**Background**

Builders of loading systems for machine tools fit small air-driven units that turn a gripper over between two positions. They buy such a unit complete, build it into their own machine, and set it on site where often only one end can be reached. We need a flat pneumatic swivel unit of this kind for about 800 sales a year. It is a premium product: cost matters, but less than stiffness and reliable end positions.

**Goals**

- Swing 90° and give 52 N m at 6 bar.
- Complete a swing in about half a second (180°/s), with adjustable speed.
- Carry 20 kg centred on the axis, with a moment of inertia up to 2 kg m², and brake it at each end without help from the machine.
- Set each end position by at least ±2.5°.
- Take 9,000 N along the axis, pushing or pulling, or 340 N m of tilting.
- Leave a free passage of at least 22 mm through the centre for the tool's hoses.
- Let the end positions and damping be set, and worn braking parts changed, from one end with the unit mounted.

**Constraints**

- Overall 370 × 175 × 100 mm at most, over everything but the hoses; 11 kg at most.
- Machine side: two M12 threads 108 mm apart with 16 mm H7 centring seats, or M10 socket screws through the same holes from the tool side.
- Tool side: four M8 threads and four 10 mm H7 holes, alternating on a 42 mm circle.
- Filtered air at 4 to 8 bar through 8 mm hoses. No electric supply; users add their own switches for 4 mm C-slots.
- Chips and coolant: IP67.
- The maker is a machining shop. It has no thread mill, so large internal threads must be cut on a lathe.

The designer's answer:

**What the swing and the load ask for**

Three load cases size the unit: the drive torque, the outside forces on the tool face, and the braking of the load at each end.

At 180°/s a load of 2 kg m² holds ½ × 2 × π² = 9.9 J. The air keeps pushing while the load is braked, and at 8 bar that work is the larger share. The damper has to be sized for both.

**Two pistons instead of one**

A vane drive is flat, but it has no straight stroke in which to put a bought damper, and its vane must seal round corners. A rack and pinion has round seals and a straight stroke.

One rack piston would need a bore of 50 × √2 = 71 mm to match two of 50 mm. Its two end stops would also lie at opposite ends of the housing. Two racks on opposite sides of the pinion move in opposite directions, so one stops the swing each way and both stops sit on the same end face. While they drive, their tooth forces cancel at the bearings.

**Bore, pinion and racks**

Each 50 mm piston gives 1,963 mm² × 0.6 MPa = 1,178 N. At a pitch radius of 25 mm, two give 58.9 N m, or 52 N m at an estimated 88% efficiency. A 40 mm bore would need a radius of 39 mm and a stroke of 61 mm instead of 39.3 mm. Stroke and rack would each grow by 22 mm, taking the unit to about 399 mm, over the limit.

The pinion has 25 teeth of module 2. With an odd count, a tooth on one side faces a gap on the other. Each rack therefore has its gaps a quarter pitch off centre, and one piston design serves both sides.

The teeth are loaded most during braking. I allow a damper peak of 6,000 N. At 4 bar the piston's own air supplies 785 N of that, and one mesh carries the other 5.2 kN. By Lewis, 5,200 / (18.4 × 2 × 0.34) gives about 420 MPa at the pinion's tooth root. The pinion is therefore case-hardened 16MnCr5, and the racks are 42CrMo4 with induction-hardened teeth.

**Bearings between the mounting screws**

The counterbores for the M10 screws come within 54 − 9 = 45 mm of the axis. A single large bearing of 100 mm outside diameter cannot fit. A thin deep-groove bearing, 60 × 85 × 13, has a static rating of about 14 kN and may take at most a quarter of it axially, which is 3.5 kN and too little.

Two 25° angular contact bearings stand back to back: 60 × 85 × 13 above and 35 × 62 × 14 below. Each rests on its own housing shoulder, the upper for a push and the lower for a pull. For them 9,000 N counts as 0.38 × 9,000 = 3.4 kN of static load. A tilt of 340 N m over their 88 mm spread is 3.9 kN. The ratings are about 17 and 13 kN.

During braking the two tooth forces add, up to 6 kN across the axis. The lower bearing takes about 3.7 kN of it, and even with the full tilt it stays below 8 kN.

A heavy 35 × 2.5 retaining ring carries the pull. Its groove wall sees 9,000 / 106 mm² = 85 MPa. A picked shim sets the end play.

**Braking inside the pistons**

With the pistons landing where they do now, dampers standing in the end face would reach about 73 mm out of the housing instead of 41 mm. That would make the unit about 387 mm long, over the limit, before they had any cover. Each damper therefore lies in the hollow front end of its piston and pushes on an anvil in the stop cover.

It uses 14.8 of its 15 mm before the nose lands on the cover, so the piston is the hard stop and not the damper. At 8 bar the air adds 3,142 N × 14.8 mm = 46.5 J, which makes 56 J against a rating of 70 J. The anvil can be backed off by 3 mm for light loads.

**End stops that are set from one face**

Each stop cover is screwed to a sleeve in an M60 × 1.5 housing thread. A collar on the sleeve has 1.35 mm of travel each way, which is 3.1° at the pinion. Six ticks on the sleeve mark steps of 0.25 mm. One clamp shell holds both sleeves, and each has its own tongue screw, so one angle can be set without loosening the other.

With damper peak and 8 bar of air together, about 7.6 kN pulls on a cover. Its six M3 screws carry 7,600 / 30 mm² = 250 MPa, where class 12.9 yields at 1,080. Their preload and fatigue are still to be worked out.

**Housing and air**

The housing is a 246 mm length of 6061 extrusion, 152 × 80 mm. The die gives the cored bores, the switch slots and the outline in one section. A casting would need the same machining, and pores could open in the honed cylinders. The M60 threads are cut on the lathe, with the housing swinging in a circle of up to about 240 mm.

Each port feeds one rear chamber directly. Two cross drillings and a 6 mm passage along the left side lead on to the diagonally opposite front chamber. At full speed the passage carries 155 cm³/s at 5.5 m/s. Wherever a bore is opened it widens to 52 mm with ramps, so the seals cross no edge. A vent valve releases air that leaks past them.

**Bought parts and hoses**

Bearings, dampers, seals, guide rings, plugs, vent, release valves and screws are bought. Two G1/4 throttles in the end cover take the 8 mm hoses and set the speed. Plain ones would let the load go when air fails, so these have pilot-operated check valves that shut the air in. Each is opened by a 4 mm hose from a tee in the other's 8 mm hose; tees and pilot hoses are to come in the box but aren't in the parts list yet. Two hand-operated release valves on the stops' end face, one for each passage, let the air out for service. There is no cable. The tool's hoses pass through the pinion's 26 mm bore. The right piston carries a magnet beside the four switch slots; one magnet shows both end positions.

**Assembly and service**

1. Fit the plugs, release valves and vent.
2. Push in both pistons from the far end with a gauge that keys into their rear slots.
3. Press in the lower bearing, then lower the pinion with the upper bearing on it. The gauge holds the racks in time.
4. Fit shim, retaining ring and the covers.
5. Fit sleeves, clamp shell, stop covers and throttles, make the settings, and snap on the caps.

For service, the load is secured, the supply shut off and the air let out at both release valves; then a stop cover comes off and the damper is drawn out through the sleeve.

**Check against the brief**

- Torque 52 N m at 6 bar: not shown. It takes the full 88% efficiency, an estimate without margin; a test must confirm it, or the bore must grow.
- Swing 90°, each end ±2.5°: met, ±3.1°.
- 180°/s with 20 kg and 2 kg m²: to be tested; braking energy is 56 of 70 J. Half a second isn't shown: at 180°/s the 56° before the damper take 0.31 s, and the braked 34° over 0.19 s. A faster swing needs a new energy sum.
- 9,000 N axial, 340 N m tilt: met on bearing ratings; the housing shoulders are to be load-tested, and the 2 mm under the upper one calculated first.
- Centre passage: met, 26 mm.
- Setting and damper change from one end: met; the tongue screws take their key from above, at that same end. Only the speed is set at the other end, on the throttles.
- Size: met, 355 × 158 × 87 mm of 370 × 175 × 100. With the stops screwed out it is 164 mm from the axis to the caps and 191 mm to the ends of the throttles. These are drawn 55 mm high; the make that is bought may have at most 70 mm.
- Mass: met. The nominal figure is 9.5 kg, and the pieces add up to about 10.1 kg, of 11 allowed.
- Machine, tool, air and switch interfaces: met, with M12 108 mm apart, 16 mm H7 seats, M8 and 10 mm H7 on 42 mm, 8 mm hoses and 4 mm slots; switching is to be tested.
- IP67: to be tested.
- Cost: not costed.

The weak spots come from the flat shape. Only 2 mm of metal lies under the upper bearing's shoulder where it crosses the bores. The lower shoulder is cut away over more than half its circle, which puts about 54 MPa on the rest under full pull. A 1 mm wall separates the mounting counterbores from the bearing cover's rebate.

There is no brake. When air fails, only the air that the throttles shut in holds the load. It yields, and it leaks away past the seals, so the load creeps and is free in the end. How far it creeps is to be tested, and the buyer is still to be asked whether a brake is needed. The dampers rely on throttled strokes, so the supply must have a soft-start valve for the first stroke after the air has been dumped; the manual must require it. Braking was to need no help from the machine, so this stays open: the valve must come with the unit unless the buyer agrees to fit it. A new damper must be measured and given its own fitting discs.

design.py (build123d, millimetres) builds the pieces and their assembly, and ends with product, the parts list, where each made piece names the folder of its shop programs. Its other words: bodies: what moves as one, the first standing still; joins: how the copies of a body hold; joints: a tree, each at 0 in the pose drawn; after: joints that move first; holds_by: the pair that keeps a setting, or hand, or load; flexible: thin and springy; stops: copies that meet at the end of a range; couples: gears, screws, belts and cables; followers: pushed along until they touch; order: each copy with the way it comes from, and how far; show: about six seconds of the product at work; stands: false if it is held, hung or bolted down; mounted: what a wall, door or bench holds; carries: the load of its use; yearly: how many are made in a year; spec: the ratings, loads, sizes and flows of such a product; drives: what moves each axis; tools: tool points with their payload. Part 1 of 2:

FILE: design.py
"""Flat pneumatic swivel unit, size 50: two rack pistons turn a hollow pinion through 90 degrees, 52 N m at 6 bar."""

import math

from build123d import *


# ---- Drive
BORE = 50
BORE_X = 38  # from the pinion's axis to each piston's
MODULE, TEETH, PRESSURE_ANGLE, BACKLASH = 2, 25, 20, 0.06
SWING = 90  # degrees
PITCH = math.pi * MODULE
PITCH_R = MODULE * TEETH / 2
TIP_R, ROOT_R = PITCH_R + MODULE, PITCH_R - 1.25 * MODULE
MM_PER_DEGREE = math.radians(PITCH_R)
STROKE = SWING * MM_PER_DEGREE
STOP_TRAVEL = 1.35  # each way: a full 3 degrees at the pinion

# ---- Threads: major diameter, pitch, tap drill
M3, M5, M8, M12 = (3, 0.5, 2.5), (5, 0.8, 4.2), (8, 1.25, 6.8), (12, 1.75, 10.2)
M10_FINE, M60_FINE = (10, 1, 9), (60, 1.5, 58.5)
G_EIGHTH, G_QUARTER = (9.728, 0.907, 8.8), (13.157, 1.337, 11.8)  # ISO 228 G1/8 and G1/4
M3_CLEAR, M5_CLEAR = 3.4, 5.5
M3_TAP_DEPTH, M3_DRILL_DEPTH = 7, 8.5
DRILL_POINT = 140
BARBS, BARB_ARC, BARB_CREST = 3, 30, 0.25  # on the caps and seat discs
BARB_GRIP, BARB_RAMP = 0.2, 30  # they strip off the mould's core, and go on and off with 30 to 40 N
EASE, BREAK, LEAD_IN = 0.3, 0.4, 0.6  # chamfers: fine edges, broken edges, and where a seal or bearing goes on
THREAD_LEAD = 0.7  # a thread's chamfer, in pitches

# ---- Housing: origin on the pinion's axis, level with the pistons' axes
LENGTH, WIDTH, HEIGHT = 246, 152, 80
END, SIDE, TOP = LENGTH / 2, WIDTH / 2, HEIGHT / 2
FLANK_R = 70  # the right side's arc
CORNER, END_CHAMFER = 1.2, 1
SLOT_D, SLOT_SUNK, SLOT_MOUTH = 4.2, 2.5, 2.9  # C-slots for 4 mm magnetic switches
SLOT_ANGLES = (-16.5, -9.5, 9.5, 16.5)
FLUTE_R, FLUTE_DEPTH = 4, 0.7
FLUTE_ANGLES, FLUTE_Z = (-30, -23, 23, 30), 12
PASSAGE_X, PASSAGE_Z, PASSAGE_D = -68, 32, 6  # B above, A below
PORT_TAP, PORT_DRILL = 9, 11
CROSS_Y = {"front": -92, "rear": 102}  # cross drillings from the left side
CROSS_TAP = 6.5
CROSS_DEPTH = {-1: 42, 1: 102}  # to the left bore, to the right bore
GALLERY_D, GALLERY_W, GALLERY_RISE, GALLERY_SHIFT = 40, 6, 13, 10  # crescents that open the drillings into the bores
FEEDS = [("front", -1, -1), ("rear", 1, -1), ("front", 1, 1), ("rear", -1, 1)]  # end, bore, passage: A feeds the first two chambers
BORE_LEAD = 1  # eases the seals in
# Wherever a bore is opened (crescents, gear window, vent) it is wider than the seals' crowns, which meet only ramps on their way in.
RELIEF_D, RAMP_ANGLE, GALLERY_MARGIN = 52, 30, 1.5  # at both mouths
WINDOW_ANGLE, WINDOW_Y = 20, 26  # across the gear's window
RAMP_L = (RELIEF_D - BORE) / 2 / math.tan(math.radians(RAMP_ANGLE))
WINDOW_RAMP_L = (RELIEF_D - BORE) / 2 / math.tan(math.radians(WINDOW_ANGLE))
RELIEF_Y = {end: abs(y) - GALLERY_W / 2 - GALLERY_MARGIN for end, y in CROSS_Y.items()}  # where the mouths' reliefs begin
VENT_DEPTH = 14  # from the left side into the left bore
MOUNT_Y, MOUNT_CBORE, MOUNT_CBORE_DEPTH = 54, 18, 11  # M10 socket screws from above
MOUNT_TAP = 28  # M12 from below, 25 engaged
CENTRING_D, CENTRING_DEPTH = 16, 4  # H7, for 16 mm centring sleeves, masked when the housing is anodised
# Two 25 degree bearings stand back to back, each on a shoulder of the housing: the upper takes a push, the lower a pull.
# 9000 N either way counts as 3.4 kN, and 340 N m over their 88 mm spread as 3.9 kN, against static ratings of about 17 and 13 kN.
UPPER_BEARING, LOWER_BEARING, BEARING_CORNER = (60, 85, 13), (35, 62, 14), 1  # 71912 AC and 7007 AC: bore, outside, width
BEARING_GRIP, BEARING_SLIP = 0.01, 0.015  # upper journal k5, seats K7; the lower ring slides on a g5 journal
UPPER_JOURNAL_D, LOWER_JOURNAL_D = UPPER_BEARING[0] + BEARING_GRIP, LOWER_BEARING[0] - BEARING_SLIP
UPPER_SEAT_D, LOWER_SEAT_D = UPPER_BEARING[1] - BEARING_GRIP, LOWER_BEARING[1] - BEARING_GRIP
UPPER_SEAT_Z, LOWER_SEAT_Z = 28, -18
LOWER_BEARING_Z = LOWER_SEAT_Z - LOWER_BEARING[2]
PINION_SHIM_T = 0.5  # picked to leave the pair 0 to 0.03 of end play
RING_RELIEF_D, RING_RELIEF = 78, 0.5  # keeps shoulders off the upper bearing's inner ring
REBATE_D, PILOT_H, PILOT_RING_H = 88, 2, 0.75  # H7 for the bearing cover's pilot, with an O-ring under it
REBATE_DEPTH = PILOT_H + PILOT_RING_H
FACE_GROOVE_D, FACE_GROOVE_DEPTH = 67.5, 1.15  # O-ring under the protective cover
GEAR_ROOM_D = 56
COLLAR_ROOM_D, COLLAR_ROOM = 66.5, 3.2  # the sleeves' seats, by depth from the stop face
SEAT_THREAD_END, SEAT_RELIEF_D, SEAT_RELIEF_W = 12, 60.4, 2.5
SEAT_D, SEAT_DEPTH = 57, 23.5
SEAT_LEAD = (M60_FINE[2] - SEAT_D) / 2
CLAMP_SCREW_Z, CLAMP_TAP, CLAMP_DRILL = -7.5, 18, 21  # depths
MARK_Z, MARK_ARC_R, MARK_ARC, MARK_DEPTH = (32.5, 37), 35, 8, 0.2  # the ticks that the stops are read against

# ---- Bearing cover, the raised disc: origin at its underside
DISC_D, DISC_H, DISC_BORE = 120, 6.5, 70.2
DISC_SCREW_R, DISC_SCREW_ANGLES = 55.3, (60, 120, 180, 240, 300)
DISC_CBORE, DISC_CBORE_DEPTH = 7, 3.4
SENSOR_R, SENSOR_ANGLES, SENSOR_D, SENSOR_DEPTH = 50, (-30, 0, 30), 18, 4.5
SENSOR_TAP, SENSOR_DRILL = 8, 10  # M5 for a sensor bracket
SENSOR_GROOVE_D, SENSOR_GROOVE_W = 18.8, 1  # the seat discs snap into it
SEAT_DISC_D, SEAT_DISC_H = 17.9, 4
SEAT_DISC_TOP, SEAT_DISC_WALL = 1, 0.8
PICK_W, PICK_DEPTH = 3, 1.6  # a notch for a blade, toward the pinion
DISC_PILOT_D, DISC_RECESS_D = REBATE_D - 0.1, UPPER_BEARING[1] + 0.3  # the pilot keeps the bore 0.1 or more off the flange
DISC_RECESS = UPPER_SEAT_Z + UPPER_BEARING[2] - TOP + 0.2  # clear of the outer ring

# ---- Protective cover: origin at its face on the housing, clear of the lower bearing
GUARD_D, GUARD_PLAY, GUARD_BORE = 84, 0.1, 35.2
GUARD_Z = -33.5
GUARD_H = TOP + GUARD_Z - 0.1
GUARD_RELIEF_D, GUARD_RELIEF = 49, 2
GUARD_GROOVE_D, GUARD_GROOVE_Z, GUARD_GROOVE_W = 37.5, 3.1, 2
GUARD_SCREW_R, GUARD_SCREW_ANGLES = 37.5, (60, 120, 240, 300)
GUARD_CBORE, GUARD_CBORE_DEPTH = 6.5, 3.3

# ---- Pinion: same origin as the housing
FLANGE_D, FLANGE_TOP = 69.9, 47
PINION_BORE, PINION_MOUTH = 26, 1
TOOL_R = 21  # four M8 and four 10 H7, in turn; the H7 holes and the output face are ground after hardening
TOOL_TAP, TOOL_DRILL, TOOL_CSINK = 13.5, 16, 10.5  # depths
DOWEL_D, DOWEL_DEPTH, DOWEL_DRILL_D, DOWEL_DRILL = 10, 12, 9.8, 13  # depths
SHOULDER_D = 66
FLANGE_GROOVE_D, FLANGE_GROOVE_Z = 66.8, 42.9
NECK_D, NECK_END, PINION_END = 44, -17.5, -39.5  # the neck ends clear of the lower bearing
GEAR_FOOT, GEAR_TOP, TOOTH_LEAD = -13.5, 8.5, 1  # the neck above the teeth lets the hob run out
CLIP_GROOVE_D, CLIP_GROOVE_W, CLIP_T = 33, 2.65, 2.5  # DIN 471, 35 x 2.5, the heavy type: it takes the whole pull behind the bearing's rounded corner
CLIP_Z = LOWER_BEARING_Z - PINION_SHIM_T - CLIP_T
TIMING_DOT_R, TIMING_DOT_D, TIMING_DOT_DEPTH = 15.2, 1.5, 0.5  # in the small end, under the first tooth
O_GROOVE_W = {1.5: 2, 2: 2.6}  # by cord

# ---- Adjusting sleeve: origin level with the stop face, +z outward
STOP_D, SLEEVE_OUT, SLEEVE_IN = 64, 12.5, 21.5
SLEEVE_PLAY = 0.12  # the least, of an h8 neck in the clamp shell's H7 eye
COLLAR_D, COLLAR_H = 66, 2
COLLAR_Z = STOP_TRAVEL - COLLAR_ROOM
SLEEVE_RELIEF_D, SLEEVE_RELIEF_W, SLEEVE_THREAD_END = 57.7, 2.5, 11.5
SLEEVE_LAND_D, SLEEVE_GROOVE_D, SLEEVE_GROOVE_Z = 56.9, 53.8, -19.6
TICK_D, TICK_DEPTH, TICK_L = 1.5, 0.15, 2.7  # six ticks, each a quarter millimetre of travel, cut as shallow flutes
STOP_TURNS = (4, 2.5)

# ---- Stop cover: origin at its face on the sleeve
COVER_H, HEX_AF, HEX_H, HEX_CHAMFER, HEX_FILLET = 7.5, 32, 9, 0.7, 0.5
COVER_SCREW_R, COVER_SCREWS, COVER_CBORE, COVER_CBORE_DEPTH = 28.25, 6, 6.7, 3.2
SPIGOT_PLAY, SPIGOT_L, SPIGOT_GLAND, SPIGOT_GROOVE_Z = 0.08, 6, 1.6, -4.2  # the end cover has the same
LIP_D, LIP_H, NUT_ROOM_D, NUT_ROOM = 28, 2, 20, 1  # only the lock nut's chamfer is sunk, so any spanner takes it
LIP_GROOVE_D, LIP_GROOVE_W = 27, 1.3
HEX_TOP = COVER_H + HEX_H
NUT_Z = HEX_TOP + LIP_H - NUT_ROOM
KEEPER_BORE, KEEPER_GROOVE_D, KEEPER_DEPTH = 20, 21, 1.5  # DIN 472, 20 x 1: the adjuster's inward stop
RING_T, RING_GROOVE_W = 1, 1.1  # of both DIN 472 rings

# ---- Stroke adjuster: origin at its anvil
# Screwed in, its flange lands on the ring with the anvil flush with the stop face; screwed out, its head lands in the cover.
ANVIL_TIP_D, ANVIL_FLANGE_D, ANVIL_FLANGE_H, ANVIL_FLANGE_GAP = 10, 19.5, 2.5, 0.3
ANVIL_TIP_L = KEEPER_DEPTH + RING_T
ANVIL_BORE, ANVIL_D, ANVIL_L, ANVIL_TRAVEL = 12, 11.92, 12.5, 3
ANVIL_GROOVE_D, ANVIL_GROOVE_Z = 9.6, 9.3
KEEPER_ROOM = ANVIL_TIP_L + ANVIL_FLANGE_H + ANVIL_TRAVEL + ANVIL_FLANGE_GAP
ADJUSTER_L, ADJUSTER_RELIEF_D, ADJUSTER_RELIEF_W = 28.3, 8.5, 2
KEY_AF, KEY_PLAY, KEY_DEPTH, KEY_DRILL = 5, 0.06, 4, 6

# ---- Cap: origin at its rim
CAP_D, CAP_H, CAP_CROWN, CAP_DRAFT, CAP_R, CAP_WALL = 31.6, 9.7, 0.8, 3, 2, 1.4
CAP_SEAT_D = 28.2  # its barbs snap behind the lip
PRY_W, PRY_H, PRY_DRAFT = 6, 1.2, 10  # a notch for a blade, underneath

# ---- Clamp shell: origin midway between the stops, level with the stop face
SHELL_R, SHELL_T = 35, 8
SHELL_BACK = COLLAR_Z + COLLAR_H + STOP_TRAVEL  # its back ends the collars' travel outward
SHELL_FRONT = SHELL_BACK + SHELL_T
TONGUE_SLOPE, TONGUE_GAP = 3.5, 2
# An eye grips its sleeve before the tongue's tip lands on the shell; the landing keeps the band from being overdrawn.
SLIT_Y, SLIT_W = 26, 0.6  # the slit as sawn, before the screws draw the tongues down
PINCH_X, PINCH_SEAT_Y, PINCH_POCKET = 4.2, 28.8, 6.4  # the tongues' M3 screws
SHELL_SLOT_W, SHELL_SLOT_END = 8.6, -22
PAD_W, PAD_Y, PAD_CLEAR_R = 24, (-31, 21), 33.5  # the pad that stands on the housing

# ---- End cover: origin at its face on the housing
LID_W, LID_H, LID_T, LID_CORNER, LID_CHAMFER = 134, 70, 12, 13, 0.6
LID_SCREWS = [(x, y) for x in (-52, 0, 52) for y in (-28, 28)]
LID_CBORE, LID_CBORE_DEPTH, LID_TAP, LID_DRILL = 9.5, 5.5, 11, 13.5
THROTTLE_TAP = 11

# ---- Rack piston: origin level with the pinion at mid stroke, +z toward the stop, teeth toward +x
HEAD_D, WAIST_D, NOSE_D = 49.4, 36, 30
WAIST_END, FRONT_HEAD_END, REAR_HEAD_END = 48, 66.5, 76
NOSE_END = END + SLEEVE_OUT - SPIGOT_L - STROKE / 2
GUIDE_GROOVE_D, GUIDE_GROOVE_W, GUIDE_GROOVES = 47, 6.2, (50, -56.2)
SEAL_GROOVE_D, SEAL_GROOVE_W, SEAL_GROOVES = 40, 4.5, (59, -72.5)
CUP_D, CUP_DEPTH = 32, 22
RACK_PITCH_X = BORE_X - PITCH_R
RACK_TIP_X = RACK_PITCH_X + MODULE
RACK_FLAT = 46
TIMING_SLOT_X, TIMING_SLOT_W, TIMING_SLOT_DEPTH = 2, 6, 2  # across the rear face, parallel to the rack and off centre: it keys the piston one way only
RACK_GAPS = [(k + 0.25) * PITCH for k in range(-6, 6)]  # a quarter pitch off centre, so that both pistons are alike
BACK_FLAT_X, BACK_FLAT = -8, (-46, 36)
# Piston B's magnet is poled along the stroke and lies on a saddle, its poles clear of the steel: one peak of about 9 mT in the inner slots, 4 in the outer.
MAGNET_D, MAGNET_L, MAGNET_X, MAGNET_Z = 10, 15, -18.5, -5
SADDLE_X, SADDLE_L, CRADLE_D = -15.5, 10, MAGNET_D + 0.1
# Each absorber is measured, and its two fitting discs are picked in steps of 0.1: the front one sets the reserve, the rear one takes up the play.
ABSORBER_BORE, ABSORBER_D, ABSORBER_L, SHIM_T = 22, 21.85, 62, 1
ABSORBER_STROKE, ABSORBER_RESERVE, BUTTON_H = 15, 0.2, 4
ABSORBER_FRONT = NOSE_END - BUTTON_H - ABSORBER_RESERVE
POCKET_FLOOR = ABSORBER_FRONT - ABSORBER_L - SHIM_T
NOSE_GROOVE_D = 23  # DIN 472, 22 x 1
NOSE_GROOVE_Z = ABSORBER_FRONT + SHIM_T + RING_T - RING_GROOVE_W

UP = (Align.CENTER, Align.CENTER, Align.MIN)
DOWN = (Align.CENTER, Align.CENTER, Align.MAX)


def polar(r, degrees):
    return r * math.cos(math.radians(degrees)), r * math.sin(math.radians(degrees))


def half_section(*points):
    """A turned piece's half section from (diameter, z) corners; a third number chamfers that corner."""
    with BuildSketch(Plane.XZ) as section:
        Polygon(*[(d / 2, z) for d, z in chamfered(points)], align=None)
    return section.sketch


def chamfered(points):
    """(diameter, z) corners, with each chamfer worked out as two corners."""
    out = []
    for k, (d, z, *size) in enumerate(points):
        if not size:
            out.append((d, z))
            continue
        for other in (points[k - 1], points[(k + 1) % len(points)]):
            run = math.hypot((other[0] - d) / 2, other[1] - z)
            out.append((d + (other[0] - d) * size[0] / run, z + (other[1] - z) * size[0] / run))
    return out


def drilled(*steps, mouth=0, flat=False):
    """The room of a stepped hole below z = 0: (diameter, depth) steps, a countersunk mouth, and the drill's point."""
    corners, depth = [(0, 0)], 0
    if mouth:
        corners.append((steps[0][0] + 2 * mouth, 0))
        depth = mouth
    for d, end in steps:
        corners += [(d, -depth), (d, -end)]
        depth = end
    point = 0 if flat else steps[-1][0] / 2 / math.tan(math.radians(DRILL_POINT / 2))
    with BuildPart() as room:
        revolve(half_section(*corners, (0, -depth - point)), Axis.Z)
    return room.part


def tapped(thread, tap_depth, drill_depth, mouth=0):
    return drilled((thread[0], tap_depth), (thread[2], drill_depth), mouth=mouth)


def groove(d, floor_d, z, width):
    """The four corners of a groove from z to z + width, in a face of diameter d."""
    return [(d, z), (floor_d, z), (floor_d, z + width), (d, z + width)]


def housing_outline(top=TOP):
    """The extrusion's envelope in (x, z), before slots and flutes."""
    centre = SIDE - FLANK_R
    flank_x = centre + math.sqrt(FLANK_R**2 - top**2)
    corner_x = -SIDE + CORNER + top - TOP
    with BuildSketch() as outline:
        with BuildLine():
            Polyline((flank_x, top), (corner_x, top), (-SIDE, TOP - CORNER), (-SIDE, CORNER - TOP), (corner_x, -top), (flank_x, -top))
            ThreePointArc((flank_x, -top), (SIDE, 0), (flank_x, top))
        make_face()
    return outline.sketch


def housing_grooves():
    """The switch slots and flutes that run along the extrusion, in (x, z)."""
    with BuildSketch() as grooves:
        with Locations((SIDE - FLANK_R, 0)):
            for angle in SLOT_ANGLES:
                with PolarLocations(FLANK_R - SLOT_SUNK, 1, angle):
                    Circle(SLOT_D / 2)
                    Rectangle(2 * SLOT_SUNK, SLOT_MOUTH, align=(Align.MIN, Align.CENTER))
            with Locations(*[polar(FLANK_R + FLUTE_R - FLUTE_DEPTH, angle) for angle in FLUTE_ANGLES]):
                Circle(FLUTE_R)
        with Locations(*[(FLUTE_DEPTH - FLUTE_R - SIDE, z) for z in (-FLUTE_Z, FLUTE_Z)]):
            Circle(FLUTE_R)
    return grooves.sketch


def gallery_centre(bore, passage):
    """(x, z) of the crescent that joins a cross drilling to its bore."""
    return bore * BORE_X - GALLERY_SHIFT * (bore > 0), passage * GALLERY_RISE


WINDOW_RELIEF = [(BORE, -WINDOW_Y - WINDOW_RAMP_L), (RELIEF_D, -WINDOW_Y), (RELIEF_D, WINDOW_Y), (BORE, WINDOW_Y + WINDOW_RAMP_L)]
BORE_SECTION = [  # (diameter, y), from the sleeve's seat to the far end
    (RELIEF_D, SEAT_DEPTH - END), (RELIEF_D, -RELIEF_Y["front"]), (BORE, RAMP_L - RELIEF_Y["front"]), *WINDOW_RELIEF,
    (BORE, RELIEF_Y["rear"] - RAMP_L), (RELIEF_D, RELIEF_Y["rear"]), (RELIEF_D, END - BORE_LEAD), (RELIEF_D + 2 * BORE_LEAD, END)]
SLOT_PLACES = [(SIDE - FLANK_R + x, z) for x, z in (polar(FLANK_R - SLOT_SUNK, angle) for angle in SLOT_ANGLES)]


def make_housing():
    stop_face = Plane((0, -END, 0), x_dir=(1, 0, 0), z_dir=(0, -1, 0))
    far_face = Plane((0, END, 0), x_dir=(1, 0, 0), z_dir=(0, 1, 0))
    left_face = Plane((-SIDE, 0, 0), x_dir=(0, 1, 0), z_dir=(-1, 0, 0))
    top_face, underside = Plane.XY.offset(TOP), Plane((0, 0, -TOP), x_dir=(1, 0, 0), z_dir=(0, 0, -1))
    relief_end = SEAT_THREAD_END + SEAT_RELIEF_W
    with BuildPart() as cylinder:
        revolve(half_section(
            (0, 0), (COLLAR_ROOM_D + 2 * BREAK, 0), (COLLAR_ROOM_D, -BREAK), (COLLAR_ROOM_D, -COLLAR_ROOM), (M60_FINE[0], -COLLAR_ROOM),
            (M60_FINE[0], -SEAT_THREAD_END), (SEAT_RELIEF_D, -SEAT_THREAD_END), (SEAT_RELIEF_D, -relief_end), (SEAT_D, -relief_end, SEAT_LEAD),
            (SEAT_D, -SEAT_DEPTH), *[(d, -END - y) for d, y in BORE_SECTION], (0, -LENGTH)), Axis.Z)
    with BuildPart() as housing:
        extrude(stop_face * housing_outline(), -LENGTH)
        chamfer([e for f in housing.faces().filter_by(Axis.Y) for e in f.edges()], END_CHAMFER)
        extrude(stop_face * housing_grooves(), -LENGTH, mode=Mode.SUBTRACT)
        with Locations(stop_face, far_face), Locations(*SLOT_PLACES):
            Cone(0, SLOT_D / 2 + BREAK, SLOT_D / 2 + BREAK, align=DOWN, mode=Mode.SUBTRACT)
        # Cylinders, with the sleeves' seats at the stop end
        with Locations(stop_face), Locations((-BORE_X, 0), (BORE_X, 0)):
            add(cylinder.part, mode=Mode.SUBTRACT)
        # Air passages A and B, with a G1/8 port at each end
        with Locations(stop_face, far_face), Locations((PASSAGE_X, -PASSAGE_Z), (PASSAGE_X, PASSAGE_Z)):
            Cylinder(PASSAGE_D / 2, END, align=DOWN, mode=Mode.SUBTRACT)
            add(tapped(G_EIGHTH, PORT_TAP, PORT_DRILL), mode=Mode.SUBTRACT)
        # Cross drillings and crescents, one to each chamber
        for end, bore, passage in FEEDS:
            with Locations(left_face), Locations((CROSS_Y[end], -passage * PASSAGE_Z)):
                add(tapped(G_EIGHTH, CROSS_TAP, CROSS_DEPTH[bore]), mode=Mode.SUBTRACT)
            x, z = gallery_centre(bore, passage)
            with Locations((x, CROSS_Y[end], z)):
                Cylinder(GALLERY_D / 2, GALLERY_W, rotation=(90, 0, 0), mode=Mode.SUBTRACT)
        # The vent lets out what blows by the piston seals
        with Locations(left_face):
            add(tapped(G_EIGHTH, CROSS_TAP, VENT_DEPTH), mode=Mode.SUBTRACT)
        # The pinion's room and bearing seats
        revolve(half_section(
            (0, TOP), (REBATE_D + 2 * EASE, TOP), (REBATE_D, TOP - EASE), (REBATE_D, TOP - REBATE_DEPTH), (UPPER_SEAT_D, TOP - REBATE_DEPTH, EASE), (UPPER_SEAT_D, UPPER_SEAT_Z),
            (RING_RELIEF_D, UPPER_SEAT_Z), (RING_RELIEF_D, UPPER_SEAT_Z - RING_RELIEF), (GEAR_ROOM_D, UPPER_SEAT_Z - RING_RELIEF),
            (GEAR_ROOM_D, LOWER_SEAT_Z), (LOWER_SEAT_D, LOWER_SEAT_Z),
            (LOWER_SEAT_D, GUARD_Z, BREAK), (GUARD_D, GUARD_Z), (GUARD_D, BREAK - TOP), (GUARD_D + 2 * BREAK, -TOP), (0, -TOP)), Axis.Z, mode=Mode.SUBTRACT)
        revolve(half_section(*groove(FACE_GROOVE_D - O_GROOVE_W[1.5], FACE_GROOVE_D + O_GROOVE_W[1.5], GUARD_Z, FACE_GROOVE_DEPTH)), Axis.Z, mode=Mode.SUBTRACT)
        # Mounting holes
        with Locations(top_face), Locations((0, -MOUNT_Y), (0, MOUNT_Y)):
            add(drilled((MOUNT_CBORE, MOUNT_CBORE_DEPTH), (M12[2], HEIGHT), mouth=BREAK), mode=Mode.SUBTRACT)
        with Locations(underside), Locations((0, -MOUNT_Y), (0, MOUNT_Y)):
            add(drilled((CENTRING_D, CENTRING_DEPTH), (M12[0], CENTRING_DEPTH + MOUNT_TAP), mouth=BREAK, flat=True), mode=Mode.SUBTRACT)
        # Threads for the covers, sensor brackets and clamp shell
        with Locations(top_face):
            with Locations(*[polar(DISC_SCREW_R, a) for a in DISC_SCREW_ANGLES]):
                add(tapped(M3, M3_TAP_DEPTH, M3_DRILL_DEPTH), mode=Mode.SUBTRACT)
            with Locations(*[polar(SENSOR_R, a) for a in SENSOR_ANGLES]):
                add(tapped(M5, SENSOR_TAP, SENSOR_DRILL), mode=Mode.SUBTRACT)
        with Locations(underside.offset(-TOP - GUARD_Z)), Locations(*[polar(GUARD_SCREW_R, a) for a in GUARD_SCREW_ANGLES]):
            add(tapped(M3, M3_TAP_DEPTH, M3_DRILL_DEPTH), mode=Mode.SUBTRACT)
        with Locations(far_face), Locations(*LID_SCREWS):
            add(tapped(M5, LID_TAP, LID_DRILL), mode=Mode.SUBTRACT)
        with Locations(stop_face), Locations((0, CLAMP_SCREW_Z)):
            add(tapped(M8, CLAMP_TAP, CLAMP_DRILL), mode=Mode.SUBTRACT)
        # A tick above each stop, across the arc of its adjustment
        for x in (-BORE_X, BORE_X):
            with BuildSketch(Plane((x, -END, MARK_Z[0]), x_dir=(1, 0, 0), z_dir=(0, 0, 1))):
                Polygon((-MARK_DEPTH, 0), (MARK_DEPTH, 0), (0, MARK_DEPTH), align=None)
            extrude(amount=MARK_Z[1] - MARK_Z[0], mode=Mode.SUBTRACT)
            with BuildSketch(Plane((x, -END, 0), x_dir=(1, 0, 0), z_dir=(0, 0, 1)).rotated((0, -90 + MARK_ARC, 0))):
                Polygon((MARK_ARC_R - MARK_DEPTH, 0), (MARK_ARC_R + MARK_DEPTH, 0), (MARK_ARC_R, MARK_DEPTH), align=None)
            revolve(axis=Axis((x, 0, 0), (0, -1, 0)), revolution_arc=2 * MARK_ARC, mode=Mode.SUBTRACT)
    return housing.part


def gear_outline():
    """The pinion's involute teeth, one of them on +x."""
    base_r = PITCH_R * math.cos(math.radians(PRESSURE_ANGLE))
    involute = lambda r: math.tan(a := math.acos(base_r / r)) - a
    half_angle = lambda r: math.degrees((PITCH / 2 - BACKLASH) / (2 * PITCH_R) + involute(PITCH_R) - involute(r))
    radii = [base_r + (TIP_R - base_r) * (k / 5) ** 1.5 for k in range(6)]
    foot, step = half_angle(base_r) + 1.3, 360 / TEETH
    with BuildSketch() as gear:
        with BuildLine():
            for middle in (k * step for k in range(TEETH)):
                for side in (-1, 1):
                    Spline(*[polar(r, middle + side * half_angle(r)) for r in radii])
                    ThreePointArc(polar(base_r, middle + side * half_angle(base_r)), polar(ROOT_R + 0.3, middle + side * (half_angle(base_r) + 0.35)), polar(ROOT_R, middle + side * foot))
                RadiusArc(polar(TIP_R, middle - half_angle(TIP_R)), polar(TIP_R, middle + half_angle(TIP_R)), -TIP_R)
                RadiusArc(polar(ROOT_R, middle + foot), polar(ROOT_R, middle + step - foot), -ROOT_R)
        make_face()
    return gear.sketch


# With the left piston on its stop, the racks' gaps turn the pinion's first tooth this far from +x.
PINION_PHASE = (STROKE / 2 - PITCH / 4 + PITCH / 2) % PITCH / MM_PER_DEGREE - 180 / TEETH
TOOL_ANGLES = [90 * k - PINION_PHASE for k in range(4)]
DOWEL_ANGLES = [a + 45 for a in TOOL_ANGLES]
JOURNAL_TOP = UPPER_SEAT_Z + UPPER_BEARING[2]
PINION_SECTION = [
    (PINION_BORE, PINION_END, BREAK), (LOWER_JOURNAL_D, PINION_END, LEAD_IN),
    *groove(LOWER_JOURNAL_D, CLIP_GROOVE_D, CLIP_Z, CLIP_GROOVE_W), (LOWER_JOURNAL_D, NECK_END), (NECK_D, NECK_END, BREAK),
    (NECK_D, GEAR_FOOT), (2 * TIP_R, GEAR_FOOT, TOOTH_LEAD), (2 * TIP_R, GEAR_TOP), (NECK_D, GEAR_TOP),
    (NECK_D, UPPER_SEAT_Z), (UPPER_JOURNAL_D, UPPER_SEAT_Z, LEAD_IN), (UPPER_JOURNAL_D, JOURNAL_TOP),
    (SHOULDER_D, JOURNAL_TOP), (SHOULDER_D, JOURNAL_TOP + RING_RELIEF), (FLANGE_D, JOURNAL_TOP + RING_RELIEF),
    *groove(FLANGE_D, FLANGE_GROOVE_D, FLANGE_GROOVE_Z, O_GROOVE_W[2]), (FLANGE_D, FLANGE_TOP, BREAK), (PINION_BORE, FLANGE_TOP, PINION_MOUTH)]


def make_pinion():
    with BuildPart() as gaps:
        Cylinder(TIP_R + 1, GEAR_TOP - GEAR_FOOT, align=UP)
        extrude(gear_outline(), GEAR_TOP - GEAR_FOOT, dir=(0, 0, 1), mode=Mode.SUBTRACT)
    with BuildPart() as pinion:
        revolve(half_section(*PINION_SECTION), Axis.Z)
        with Locations((0, 0, GEAR_FOOT)):
            add(gaps.part, mode=Mode.SUBTRACT)
        with Locations(*[(*polar(TOOL_R, a), FLANGE_TOP) for a in TOOL_ANGLES]):
            add(tapped(M8, TOOL_TAP, TOOL_DRILL, mouth=(TOOL_CSINK - M8[0]) / 2), mode=Mode.SUBTRACT)
        with Locations(*[(*polar(TOOL_R, a), FLANGE_TOP) for a in DOWEL_ANGLES]):
            add(drilled((DOWEL_D, DOWEL_DEPTH), (DOWEL_DRILL_D, DOWEL_DRILL), mouth=EASE), mode=Mode.SUBTRACT)
        with Locations(Plane((TIMING_DOT_R, 0, PINION_END), z_dir=(0, 0, -1))):
            add(drilled((TIMING_DOT_D, TIMING_DOT_DEPTH)), mode=Mode.SUBTRACT)
    return pinion.part


PISTON_SECTION = [
    (0, CUP_DEPTH - REAR_HEAD_END), (CUP_D, CUP_DEPTH - REAR_HEAD_END), (CUP_D, -REAR_HEAD_END, BREAK), (HEAD_D, -REAR_HEAD_END, BORE_LEAD),
    *groove(HEAD_D, SEAL_GROOVE_D, SEAL_GROOVES[1], SEAL_GROOVE_W), *groove(HEAD_D, GUIDE_GROOVE_D, GUIDE_GROOVES[1], GUIDE_GROOVE_W),
    *groove(HEAD_D, WAIST_D, -WAIST_END, 2 * WAIST_END),
    *groove(HEAD_D, GUIDE_GROOVE_D, GUIDE_GROOVES[0], GUIDE_GROOVE_W), *groove(HEAD_D, SEAL_GROOVE_D, SEAL_GROOVES[0], SEAL_GROOVE_W),
    (HEAD_D, FRONT_HEAD_END, BORE_LEAD), (NOSE_D, FRONT_HEAD_END), (NOSE_D, NOSE_END, BREAK), (ABSORBER_BORE, NOSE_END, BREAK),
    *groove(ABSORBER_BORE, NOSE_GROOVE_D, NOSE_GROOVE_Z, RING_GROOVE_W)[::-1], (ABSORBER_BORE, POCKET_FLOOR), (0, POCKET_FLOOR)]


def make_rack_piston():
    half_gap = lambda x: PITCH / 4 + BACKLASH / 2 + (x - RACK_PITCH_X) * math.tan(math.radians(PRESSURE_ANGLE))
    root_x = RACK_PITCH_X - 1.25 * MODULE
    with BuildPart() as piston:
        revolve(half_section(*PISTON_SECTION), Axis.Z)
        # The rack's flat and teeth, the flat behind that lightens the waist and leaves the magnet's saddle, and the timing slot
        with BuildSketch(Plane.XZ):
            with Locations((RACK_TIP_X, 0)):
                Rectangle(BORE, 2 * RACK_FLAT, align=(Align.MIN, Align.CENTER))
            with Locations(*[(0, z) for z in RACK_GAPS]):
                Polygon((root_x, -half_gap(root_x)), (RACK_TIP_X, -half_gap(RACK_TIP_X)), (RACK_TIP_X, half_gap(RACK_TIP_X)), (root_x, half_gap(root_x)), align=None)
            with Locations((BACK_FLAT_X, BACK_FLAT[0])):
                Rectangle(BORE, BACK_FLAT[1] - BACK_FLAT[0], align=(Align.MAX, Align.MIN))
            with Locations((BACK_FLAT_X, MAGNET_Z)):
                Rectangle(BACK_FLAT_X - SADDLE_X, SADDLE_L, align=(Align.MAX, Align.CENTER), mode=Mode.SUBTRACT)
            with Locations((TIMING_SLOT_X, -REAR_HEAD_END)):
                Rectangle(TIMING_SLOT_W, TIMING_SLOT_DEPTH, align=(Align.MIN, Align.MIN))
        extrude(amount=BORE / 2, both=True, mode=Mode.SUBTRACT)
        with Locations((MAGNET_X, 0, MAGNET_Z)):
            Cylinder(CRADLE_D / 2, MAGNET_L, mode=Mode.SUBTRACT)
    return piston.part


SLEEVE_SECTION = [
    (BORE, -SLEEVE_IN, BREAK), (SLEEVE_LAND_D, -SLEEVE_IN, LEAD_IN), *groove(SLEEVE_LAND_D, SLEEVE_GROOVE_D, SLEEVE_GROOVE_Z, O_GROOVE_W[2]),
    (SLEEVE_LAND_D, -SLEEVE_THREAD_END), (M60_FINE[0], -SLEEVE_THREAD_END, THREAD_LEAD * M60_FINE[1]), *groove(M60_FINE[0], SLEEVE_RELIEF_D, COLLAR_Z - SLEEVE_RELIEF_W, SLEEVE_RELIEF_W)[:3],
    (COLLAR_D, COLLAR_Z), (COLLAR_D, COLLAR_Z + COLLAR_H), (STOP_D - SLEEVE_PLAY, COLLAR_Z + COLLAR_H), (STOP_D - SLEEVE_PLAY, SLEEVE_OUT, EASE), (BORE, SLEEVE_OUT, LEAD_IN)]
COVER_SCREW_ANGLES = [90 + 360 * k / COVER_SCREWS for k in range(COVER_SCREWS)]
TICK_R = (STOP_D - SLEEVE_PLAY + TICK_D) / 2 - TICK_DEPTH


def make_adjusting_sleeve():
    with BuildPart() as sleeve:
        revolve(half_section(*SLEEVE_SECTION), Axis.Z)
        with Locations(*[(*polar(COVER_SCREW_R, a), SLEEVE_OUT) for a in COVER_SCREW_ANGLES]):
            add(tapped(M3, M3_TAP_DEPTH, M3_DRILL_DEPTH), mode=Mode.SUBTRACT)
        with Locations(*[(*polar(TICK_R, a), SLEEVE_OUT) for a in COVER_SCREW_ANGLES]):
            Cylinder(TICK_D / 2, TICK_L, align=DOWN, mode=Mode.SUBTRACT)
    return sleeve.part


def spigot_section(bore):
    """A cover's spigot with its O-ring groove, for a bore of this size."""
    d = bore - SPIGOT_PLAY
    return [(d, -SPIGOT_L, LEAD_IN), *groove(d, bore - 2 * SPIGOT_GLAND, SPIGOT_GROOVE_Z, O_GROOVE_W[2]), (d, 0)]


ANVIL_FLOOR = ANVIL_L + ANVIL_TRAVEL - SPIGOT_L
KEEPER_Z, KEEPER_FLOOR = KEEPER_DEPTH - SPIGOT_L, KEEPER_ROOM - SPIGOT_L


def make_stop_cover():
    with BuildPart() as cover:
        revolve(half_section((0, -SPIGOT_L), *spigot_section(BORE), (STOP_D, 0, EASE), (STOP_D, COVER_H, EASE), (0, COVER_H)), Axis.Z)
        with BuildSketch(Plane.XY.offset(COVER_H)):
            RegularPolygon(HEX_AF / 2, 6, major_radius=False)
        extrude(amount=HEX_H)
        fillet(cover.edges().filter_by(GeomType.LINE).filter_by_position(Axis.Z, COVER_H - 0.01, COVER_H + 0.01), HEX_FILLET)
        chamfer(cover.edges().group_by(Axis.Z)[-1], HEX_CHAMFER)
        # The lip that the cap grips, round the lock nut's recess
        revolve(half_section((0, HEX_TOP), *groove(LIP_D, LIP_GROOVE_D, HEX_TOP, LIP_GROOVE_W)[1:], (LIP_D, HEX_TOP + LIP_H, EASE), (0, HEX_TOP + LIP_H)), Axis.Z)
        with Locations((0, 0, HEX_TOP + LIP_H)):
            add(drilled((NUT_ROOM_D, NUT_ROOM), (M10_FINE[0], HEX_TOP + LIP_H), flat=True), mode=Mode.SUBTRACT)
        # The adjuster's room: retaining ring, flange, and seal bore
        revolve(half_section(
            (0, -SPIGOT_L), (KEEPER_BORE + 2 * EASE, -SPIGOT_L), (KEEPER_BORE, EASE - SPIGOT_L), *groove(KEEPER_BORE, KEEPER_GROOVE_D, KEEPER_Z, RING_GROOVE_W),
            (KEEPER_BORE, KEEPER_FLOOR), (ANVIL_BORE, KEEPER_FLOOR, LEAD_IN), (ANVIL_BORE, ANVIL_FLOOR), (0, ANVIL_FLOOR)), Axis.Z, mode=Mode.SUBTRACT)
        with Locations(*[(*polar(COVER_SCREW_R, a), COVER_H) for a in COVER_SCREW_ANGLES]):
            add(drilled((COVER_CBORE, COVER_CBORE_DEPTH), (M3_CLEAR, COVER_H), flat=True), mode=Mode.SUBTRACT)
    return cover.part


ADJUSTER_SECTION = [
    (0, 0), (ANVIL_TIP_D, 0, EASE), (ANVIL_TIP_D, ANVIL_TIP_L), (ANVIL_FLANGE_D, ANVIL_TIP_L), (ANVIL_FLANGE_D, ANVIL_TIP_L + ANVIL_FLANGE_H, EASE),
    (ANVIL_D, ANVIL_TIP_L + ANVIL_FLANGE_H), *groove(ANVIL_D, ANVIL_GROOVE_D, ANVIL_GROOVE_Z, O_GROOVE_W[1.5]), (ANVIL_D, ANVIL_L, EASE),
    *groove(M10_FINE[0], ADJUSTER_RELIEF_D, ANVIL_L, ADJUSTER_RELIEF_W)[1:], (M10_FINE[0], ADJUSTER_L, THREAD_LEAD * M10_FINE[1]), (0, ADJUSTER_L)]


def make_stroke_adjuster():
    with BuildPart() as adjuster:
        revolve(half_section(*ADJUSTER_SECTION), Axis.Z)
        with Locations((0, 0, ADJUSTER_L)):
            add(drilled((KEY_AF, KEY_DRILL)), mode=Mode.SUBTRACT)
        with BuildSketch(Plane.XY.offset(ADJUSTER_L)):
            RegularPolygon((KEY_AF + KEY_PLAY) / 2, 6, major_radius=False)
        extrude(amount=-KEY_DEPTH, mode=Mode.SUBTRACT)
    return adjuster.part


BARB_RUN = BARB_GRIP / math.tan(math.radians(BARB_RAMP))


def barbs(wall_d, mate_d, groove_w):
    """Short barbs on a round wall, one of them on +y. Each is ramped both ways, and its upper ramp bears on the edge of the mate's groove."""
    crest_d, crest_z = mate_d + math.copysign(2 * BARB_GRIP, mate_d - wall_d), groove_w - BARB_RUN
    end_z = groove_w + abs(mate_d - wall_d) / 2 / math.tan(math.radians(BARB_RAMP))
    with BuildPart() as tooth:
        revolve(half_section((wall_d, 0), (crest_d, crest_z - BARB_CREST), (crest_d, crest_z), (wall_d, end_z)), Axis.Z, BARB_ARC)
    with BuildPart() as teeth:
        with PolarLocations(0, BARBS, 90 - BARB_ARC / 2):
            add(tooth.part)
    return teeth.part


def pry_notch():
    """The room of the notch in the cap's rim, on -y."""
    with BuildPart() as notch:
        with BuildSketch(Plane.XZ):
            Trapezoid(PRY_W, PRY_H, 90 - PRY_DRAFT, align=(Align.CENTER, Align.MIN))
        extrude(amount=CAP_D)
    return notch.part


def make_cap():
    lean = math.tan(math.radians(CAP_DRAFT))
    seat_r, depth = CAP_SEAT_D / 2, CAP_H - CAP_WALL
    outer, inner = (CAP_D / 2 - CAP_H * lean, CAP_H), (seat_r - (depth - LIP_H) * lean, depth)
    with BuildPart() as cap:
        with BuildSketch(Plane.XZ) as section:
            with BuildLine():
                Polyline(inner, (seat_r, LIP_H), (seat_r, 0), (CAP_D / 2, 0), outer)
                TangentArc((0, CAP_H + CAP_CROWN), outer, tangent=(1, 0))
                TangentArc((0, depth + CAP_CROWN), inner, tangent=(1, 0))
                Line((0, depth + CAP_CROWN), (0, CAP_H + CAP_CROWN))
            make_face()
            fillet(section.vertices().sort_by_distance(outer)[0], CAP_R)
            fillet(section.vertices().sort_by_distance(inner)[0], 0.6)
        revolve(axis=Axis.Z)
        add(barbs(CAP_SEAT_D, LIP_D, LIP_GROOVE_W))
        add(pry_notch(), mode=Mode.SUBTRACT)
    return cap.part


def make_sensor_seat_disc():
    floor, inside = SEAT_DISC_H - SEAT_DISC_TOP, SEAT_DISC_D - 2 * SEAT_DISC_WALL
    with BuildPart() as disc:
        revolve(half_section((0, floor), (inside, floor, EASE), (inside + 0.1, 0), (SEAT_DISC_D, 0), (SEAT_DISC_D, SENSOR_GROOVE_W + BARB_RUN), (SEAT_DISC_D - 0.1, SEAT_DISC_H), (0, SEAT_DISC_H)), Axis.Z)
        add(barbs(SEAT_DISC_D, SENSOR_D, SENSOR_GROOVE_W))
        with BuildSketch(Plane.XY.offset(SEAT_DISC_H)):
            with Locations((0, -SEAT_DISC_D / 2)):
                Rectangle(PICK_W, 2 * PICK_DEPTH)
        extrude(amount=-SEAT_DISC_H, taper=1, mode=Mode.SUBTRACT)
    return disc.part


def shell_corners():
    """The right half of the clamp shell's outline: the foot of its eye, where its tongue leaves the eye, and its top on the centre line."""
    x, y = polar(SHELL_R, 90 + TONGUE_SLOPE)
    return (BORE_X, -SHELL_R), (BORE_X + x, y), (0, y - (BORE_X + x) * math.tan(math.radians(TONGUE_SLOPE)))


def make_clamp_shell():
    foot, root, tip = shell_corners()
    middle = SHELL_BACK + SHELL_T / 2
    with BuildPart() as shell:
        with BuildSketch(Plane.XY.offset(SHELL_BACK)):
            with BuildLine():
                Line((0, -SHELL_R), foot)
                ThreePointArc(foot, (BORE_X + SHELL_R, 0), root)
                Line(root, tip)
                mirror(about=Plane.YZ)
            make_face()
            with Locations((-BORE_X, 0), (BORE_X, 0)):
                Circle(STOP_D / 2, mode=Mode.SUBTRACT)
        extrude(amount=SHELL_T)
        chamfer(shell.edges().group_by(Axis.Z)[-1], BREAK)
        with BuildSketch():
            with Locations((0, PAD_Y[0])):
                Rectangle(PAD_W, PAD_Y[1] - PAD_Y[0], align=(Align.CENTER, Align.MIN))
            with Locations((-BORE_X, 0), (BORE_X, 0)):
                Circle(PAD_CLEAR_R, mode=Mode.SUBTRACT)
        extrude(amount=SHELL_BACK)
        # The central screw's slot, and the T-shaped slit that frees the two tongues
        with BuildSketch():
            with Locations((0, (CLAMP_SCREW_Z + SHELL_SLOT_END) / 2)):
                SlotCenterToCenter(CLAMP_SCREW_Z - SHELL_SLOT_END, SHELL_SLOT_W, rotation=90)
            with Locations((0, SLIT_Y)):
                Rectangle(2 * BORE_X, SLIT_W, align=(Align.CENTER, Align.MIN))
                Rectangle(TONGUE_GAP, SHELL_R, align=(Align.CENTER, Align.MIN))
        extrude(amount=SHELL_FRONT, mode=Mode.SUBTRACT)
        with BuildSketch(Plane.YZ):
            with Locations((SLIT_Y + SLIT_W / 2, SHELL_FRONT)):
                RegularPolygon(SLIT_W / 2 + BREAK, 4)
        extrude(amount=BORE_X, both=True, mode=Mode.SUBTRACT)
        # A screw through each tongue draws its eye shut
        seat = Plane((0, PINCH_SEAT_Y, middle), x_dir=(1, 0, 0), z_dir=(0, 1, 0))
        with BuildSketch(seat):
            SlotCenterToCenter(2 * PINCH_X, PINCH_POCKET)
        extrude(amount=SHELL_R, mode=Mode.SUBTRACT)
        with Locations(seat), Locations((-PINCH_X, 0), (PINCH_X, 0)):
            above = PINCH_SEAT_Y - SLIT_Y
            add(drilled((M3_CLEAR, above), (M3[0], above + M3_TAP_DEPTH), (M3[2], above + M3_DRILL_DEPTH)), mode=Mode.SUBTRACT)
    return shell.part


def lid_corners():
    x, y = LID_W / 2, LID_H / 2
    half = [(x - LID_CORNER, -y), (x, LID_CORNER - y), (x, y - LID_CORNER), (x - LID_CORNER, y)]
    return half + [(-a, -b) for a, b in half]


def make_end_cover():
    with BuildPart() as spigot:
        revolve(half_section((0, -SPIGOT_L), *spigot_section(RELIEF_D), (0, 0)), Axis.Z)
    with BuildPart() as cover:
        with BuildSketch():
            Polygon(*lid_corners(), align=None)
        extrude(amount=LID_T)
        chamfer(cover.edges().group_by(Axis.Z)[-1], LID_CHAMFER)
        with Locations((-BORE_X, 0), (BORE_X, 0)):
            add(spigot.part)
        with Locations(Plane.XY.offset(LID_T)):
            with Locations((-BORE_X, 0), (BORE_X, 0)):
                add(tapped(G_QUARTER, THROTTLE_TAP, LID_T + SPIGOT_L), mode=Mode.SUBTRACT)
            with Locations(*LID_SCREWS):
                add(drilled((LID_CBORE, LID_CBORE_DEPTH), (M5_CLEAR, LID_T), flat=True), mode=Mode.SUBTRACT)
    return cover.part


DISC_SECTION = [
    (DISC_RECESS_D, -PILOT_H), (DISC_PILOT_D, -PILOT_H, EASE), (DISC_PILOT_D, 0), (DISC_D, 0, EASE), (DISC_D, DISC_H, BREAK),
    (DISC_BORE, DISC_H, EASE), (DISC_BORE, DISC_RECESS, LEAD_IN), (DISC_RECESS_D, DISC_RECESS)]

def make_bearing_cover():
    with BuildPart() as disc:
        revolve(half_section(*DISC_SECTION), Axis.Z)
        # Notches clear the mounting screws
        with BuildSketch():
            with PolarLocations(MOUNT_Y + MOUNT_CBORE / 2, 2, 90):
                SlotCenterToCenter(MOUNT_CBORE, MOUNT_CBORE)
        extrude(amount=DISC_H, mode=Mode.SUBTRACT)
        with BuildSketch(Plane.XY.offset(DISC_H)):
            with PolarLocations(MOUNT_Y + MOUNT_CBORE / 2, 2, 90):
                SlotCenterToCenter(MOUNT_CBORE, MOUNT_CBORE + 2 * EASE)
        extrude(amount=-EASE, taper=45, mode=Mode.SUBTRACT)
        with Locations(*[(*polar(DISC_SCREW_R, a), DISC_H) for a in DISC_SCREW_ANGLES]):
            add(drilled((DISC_CBORE, DISC_CBORE_DEPTH), (M3_CLEAR, DISC_H), mouth=EASE, flat=True), mode=Mode.SUBTRACT)
        with Locations(*[(*polar(SENSOR_R, a), DISC_H) for a in SENSOR_ANGLES]):
            add(drilled((SENSOR_D, SENSOR_DEPTH - SENSOR_GROOVE_W), (SENSOR_GROOVE_D, SENSOR_DEPTH), (M5_CLEAR, DISC_H), mouth=EASE, flat=True), mode=Mode.SUBTRACT)
    return disc.part


GUARD_SECTION = [
    (GUARD_RELIEF_D, 0), (GUARD_D - GUARD_PLAY, 0, BREAK), (GUARD_D - GUARD_PLAY, GUARD_H, BREAK), (GUARD_BORE, GUARD_H, EASE),
    *groove(GUARD_BORE, GUARD_GROOVE_D, GUARD_GROOVE_Z, GUARD_GROOVE_W)[::-1], (GUARD_BORE, GUARD_RELIEF, EASE), (GUARD_RELIEF_D, GUARD_RELIEF)]


def make_protective_cover():
    with BuildPart() as cover:
        revolve(half_section(*GUARD_SECTION), Axis.Z)
        with Locations(*[(*polar(GUARD_SCREW_R, a), GUARD_H) for a in GUARD_SCREW_ANGLES]):
            add(drilled((GUARD_CBORE, GUARD_CBORE_DEPTH), (M3_CLEAR, GUARD_H), flat=True), mode=Mode.SUBTRACT)
    return cover.part


# ---- Bought parts


def make_socket_screw(d, length):
    """ISO 4762."""
    head_d, key = {3: (5.5, 2.5), 5: (8.5, 4), 8: (13, 6)}[d]
    with BuildPart() as screw:
        revolve(half_section((0, -length), (d, -length, min(0.12 * d, 0.6)), (d, 0), (head_d, 0), (head_d, d, 0.09 * d), (0, d)), Axis.Z)
        with BuildSketch(Plane.XY.offset(d)):
            RegularPolygon(key / 2, 6, major_radius=False, rotation=30)
        extrude(amount=-0.55 * d, mode=Mode.SUBTRACT)
    return screw.part


def make_lock_nut():
    """ISO 4035 M10 x 1."""
    with BuildPart() as nut:
        with BuildSketch():
            RegularPolygon(8, 6, major_radius=False)
        extrude(amount=5)
        revolve(half_section((M10_FINE[0], 0), (18.6, 0, 1.2), (18.6, 5, 1.2), (M10_FINE[0], 5)), Axis.Z, mode=Mode.INTERSECT)
    return nut.part


def make_ring(bore, outside, width):
    with BuildPart() as ring:
        Cylinder(outside / 2, width, align=UP)
        Hole(bore / 2)
    return ring.part


def make_o_ring(bore, cord):
    with BuildPart() as ring:
        Torus((bore + cord) / 2, cord / 2)
    return ring.part


def make_inner_ring(bore, outside, width):
    with BuildPart() as ring:
        land = bore + 0.3 * (outside - bore)
        revolve(half_section((bore, 0, BEARING_CORNER), (land, 0), (land, width), (bore, width, BEARING_CORNER)), Axis.Z)
    return ring.part


def make_outer_ring(bore, outside, width):
    """With the two seals, which lie a little below its faces."""
    lip, land = bore + 0.3 * (outside - bore) + 0.1, outside - 0.28 * (outside - bore)
    with BuildPart() as ring:
        revolve(half_section((lip, 0.5), (land, 0.5), (land, 0), (outside, 0, BEARING_CORNER), (outside, width, BEARING_CORNER), (land, width), (land, width - 0.5), (lip, width - 0.5)), Axis.Z)
    return ring.part


def make_retaining_ring(bore, outside, thickness, lug_r, lug_d):
    """DIN 471 or 472 as seated: an open ring with two eyed lugs."""
    with BuildPart() as ring:
        with BuildSketch():
            Circle(outside / 2)
            Circle(bore / 2, mode=Mode.SUBTRACT)
            with Locations(*[polar(lug_r, side * math.degrees((lug_d / 2 + 1) / lug_r)) for side in (-1, 1)]):
                Circle(lug_d / 2)
                Circle(lug_d / 4.5, mode=Mode.SUBTRACT)
            Rectangle(outside, 2.4, align=(Align.MIN, Align.CENTER), mode=Mode.SUBTRACT)
        extrude(amount=thickness)
    return ring.part


def make_piston_seal():
    """A double-acting NBR seal as it comes: its crown stands over the bore."""
    with BuildPart() as seal:
        revolve(half_section((SEAL_GROOVE_D, -2), (46, -2), (48, -1.1), (BORE + 1.3, -0.5), (BORE + 1.3, 0.5), (48, 1.1), (46, 2), (SEAL_GROOVE_D, 2)), Axis.Z)
    return seal.part


def make_guide_ring():
    with BuildPart() as ring:
        Cylinder((BORE - 0.05) / 2, GUIDE_GROOVE_W - 0.2)
        Hole(GUIDE_GROOVE_D / 2)
        Box(BORE, 1.5, BORE, align=(Align.MAX, Align.CENTER, Align.CENTER), mode=Mode.SUBTRACT)
    return ring.part


def make_magnet():
    with BuildPart() as magnet:
        Cylinder(MAGNET_D / 2, MAGNET_L, align=UP)
    return magnet.part


ROD_D, ROD_PISTON_D, ROD_PISTON_H, ROD_GUIDE = 6, 12, 5, 10


def make_absorber_body():
    """Its front face is at z = 0."""
    floor = -ROD_GUIDE - ROD_PISTON_H - ABSORBER_STROKE
    with BuildPart() as body:
        revolve(half_section((0, -ABSORBER_L), (ABSORBER_D, -ABSORBER_L, 0.6), (ABSORBER_D, 0), (ROD_D + 0.06, 0), (ROD_D + 0.06, -ROD_GUIDE),
                             (ROD_PISTON_D + 0.06, -ROD_GUIDE), (ROD_PISTON_D + 0.06, floor), (0, floor)), Axis.Z)
    return body.part


def make_absorber_rod():
    """Its button's underside is at z = 0."""
    neck = -ROD_GUIDE - ABSORBER_STROKE
    with BuildPart() as rod:
        revolve(half_section((0, neck - ROD_PISTON_H), (ROD_PISTON_D, neck - ROD_PISTON_H), (ROD_PISTON_D, neck), (ROD_D, neck), (ROD_D, 0),
                             (10, 0), (10, BUTTON_H, BREAK), (0, BUTTON_H)), Axis.Z)
    return rod.part


SEAL_RING_T, PLUG_L, FLUSH_PLUG_L, THROTTLE_L = 1, 7, 5, 9


def make_port_plug():
    with BuildPart() as plug:
        revolve(half_section((0, -PLUG_L), (G_EIGHTH[0], -PLUG_L, 0.5), (G_EIGHTH[0], 0), (14, 0), (14, 2, 0.2), (6.6, 2), (5, 1.3), (0, 1.3)), Axis.Z)
        with BuildSketch(Plane.XY.offset(2)):
            RegularPolygon(2.5, 6, major_radius=False)
        extrude(amount=-5, mode=Mode.SUBTRACT)
    return plug.part


def make_release_valve():
    """Drawn shut: its knurled knob lifts a needle, and the air leaves through two holes below the hexagon."""
    with BuildPart() as valve:
        revolve(half_section((0, -PLUG_L), (G_EIGHTH[0], -PLUG_L, 0.5), (G_EIGHTH[0], 0), (14, 0), (14, 8), (10, 8), (10, 17, 0.4), (0, 17)), Axis.Z)
        with BuildSketch(Plane.XY.offset(8)):
            RegularPolygon(6.5, 6, major_radius=False)
        extrude(amount=4)
        Cylinder(2, PLUG_L, align=DOWN, mode=Mode.SUBTRACT)
        with Locations((0, 0, 4)):
            Cylinder(1, 15, rotation=(90, 0, 0), mode=Mode.SUBTRACT)
    return valve.part


def make_flush_plug():
    with BuildPart() as plug:
        revolve(half_section((0, -FLUSH_PLUG_L), (G_EIGHTH[0], -FLUSH_PLUG_L, 0.5), (G_EIGHTH[0], 0, 0.3), (0, 0)), Axis.Z)
        with BuildSketch():
            RegularPolygon(2.5, 6, major_radius=False)
        extrude(amount=-3.5, mode=Mode.SUBTRACT)
    return plug.part


def make_vent():
    """A check valve that opens outward, through two holes in its hexagon."""
    with BuildPart() as vent:
        revolve(half_section((0, -FLUSH_PLUG_L), (G_EIGHTH[0], -FLUSH_PLUG_L, 0.5), (G_EIGHTH[0], 0), (0, 0)), Axis.Z)
        with BuildSketch():
            RegularPolygon(5.5, 6, major_radius=False)
        extrude(amount=6)
        with Locations((0, 0, 4.5)):
            Cylinder(2, FLUSH_PLUG_L + 4.5, align=DOWN, mode=Mode.SUBTRACT)
        with Locations((0, 0, 3)):
            Cylinder(1, 11, rotation=(90, 0, 0), mode=Mode.SUBTRACT)
    return vent.part


HOSE_Z, HOSE_MOUTH = 11, 26
PILOT_Z, PILOT_MOUTH = 29, 20


def make_throttle():
    """A banjo valve with its push-in socket toward +y, a check valve opened through the smaller pilot socket, and a needle with a lock nut."""
    with BuildPart() as valve:
        revolve(half_section((0, -THROTTLE_L), (G_QUARTER[0], -THROTTLE_L, 0.6), (G_QUARTER[0], 0), (18, 0), (18, 41, 0.5), (5, 41), (5, 55, 0.4), (0, 55)), Axis.Z)
        for across, z, height in ((17, 41, 5), (9, 46, 3)):
            with BuildSketch(Plane.XY.offset(z)):
                RegularPolygon(across / 2, 6, major_radius=False)
            extrude(amount=height)
        with Locations(Plane((0, 0, HOSE_Z), z_dir=(0, 1, 0))):
            Cylinder(7, HOSE_MOUTH - 2, align=UP)
            Cylinder(5.5, HOSE_MOUTH, align=UP)
        with Locations(Plane((0, 0, PILOT_Z), z_dir=(0, 1, 0))):
            Cylinder(4.5, PILOT_MOUTH, align=UP)
        with Locations(Plane((0, PILOT_MOUTH, PILOT_Z), z_dir=(0, 1, 0))):
            add(drilled((4, 12)), mode=Mode.SUBTRACT)
        with Locations(Plane((0, HOSE_MOUTH, HOSE_Z), z_dir=(0, 1, 0))):
            add(drilled((8, 15), (6, HOSE_MOUTH)), mode=Mode.SUBTRACT)
        with Locations(Plane((0, 0, -THROTTLE_L), z_dir=(0, 0, -1))):
            add(drilled((7, THROTTLE_L + HOSE_Z + 3)), mode=Mode.SUBTRACT)
    return valve.part


# ---- Places
centre = Pos(0, 0, TOP)
stop_face = centre * Pos(0, -END, 0) * Rot(90, 0, 0)
far_face = centre * Pos(0, END, 0) * Rot(-90, 0, 0)
disc_place = Pos(0, 0, HEIGHT)
guard_place = centre * Pos(0, 0, GUARD_Z) * Rot(180, 0, 0)
piston_places = [centre * Pos(side * BORE_X, side * STROKE / 2, 0) * Rot(90, 0, 0) * Rot(0, 0, 90 + 90 * side) for side in (-1, 1)]
sleeve_places = [stop_face * Pos(side * BORE_X, 0, 0) * Rot(0, 0, turn) for side, turn in zip((-1, 1), STOP_TURNS)]
cover_places = [place * Pos(0, 0, SLEEVE_OUT) for place in sleeve_places]
port_places = [face * Pos(PASSAGE_X, z, 0) for face in (stop_face, far_face) for z in (PASSAGE_Z, -PASSAGE_Z)]
throttle_places = [far_face * Pos(x, 0, LID_T) * Rot(0, 0, 180) for x in (BORE_X, -BORE_X)]  # A, B
SPIGOT_RING_Z = SPIGOT_GROOVE_Z + O_GROOVE_W[2] / 2

if __name__ == "__main__":
    piston, sleeve, cover, adjuster, cap, seat_disc = make_rack_piston(), make_adjusting_sleeve(), make_stop_cover(), make_stroke_adjuster(), make_cap(), make_sensor_seat_disc()
    seal, guide, absorber, rod = make_piston_seal(), make_guide_ring(), make_absorber_body(), make_absorber_rod()
    shim, absorber_ring = make_ring(15, 21, SHIM_T), make_retaining_ring(18.5, NOSE_GROOVE_D, RING_T, 8.9, 4.2)
    adjuster_ring = make_retaining_ring(16.5, KEEPER_GROOVE_D, RING_T, 8.3, 4)
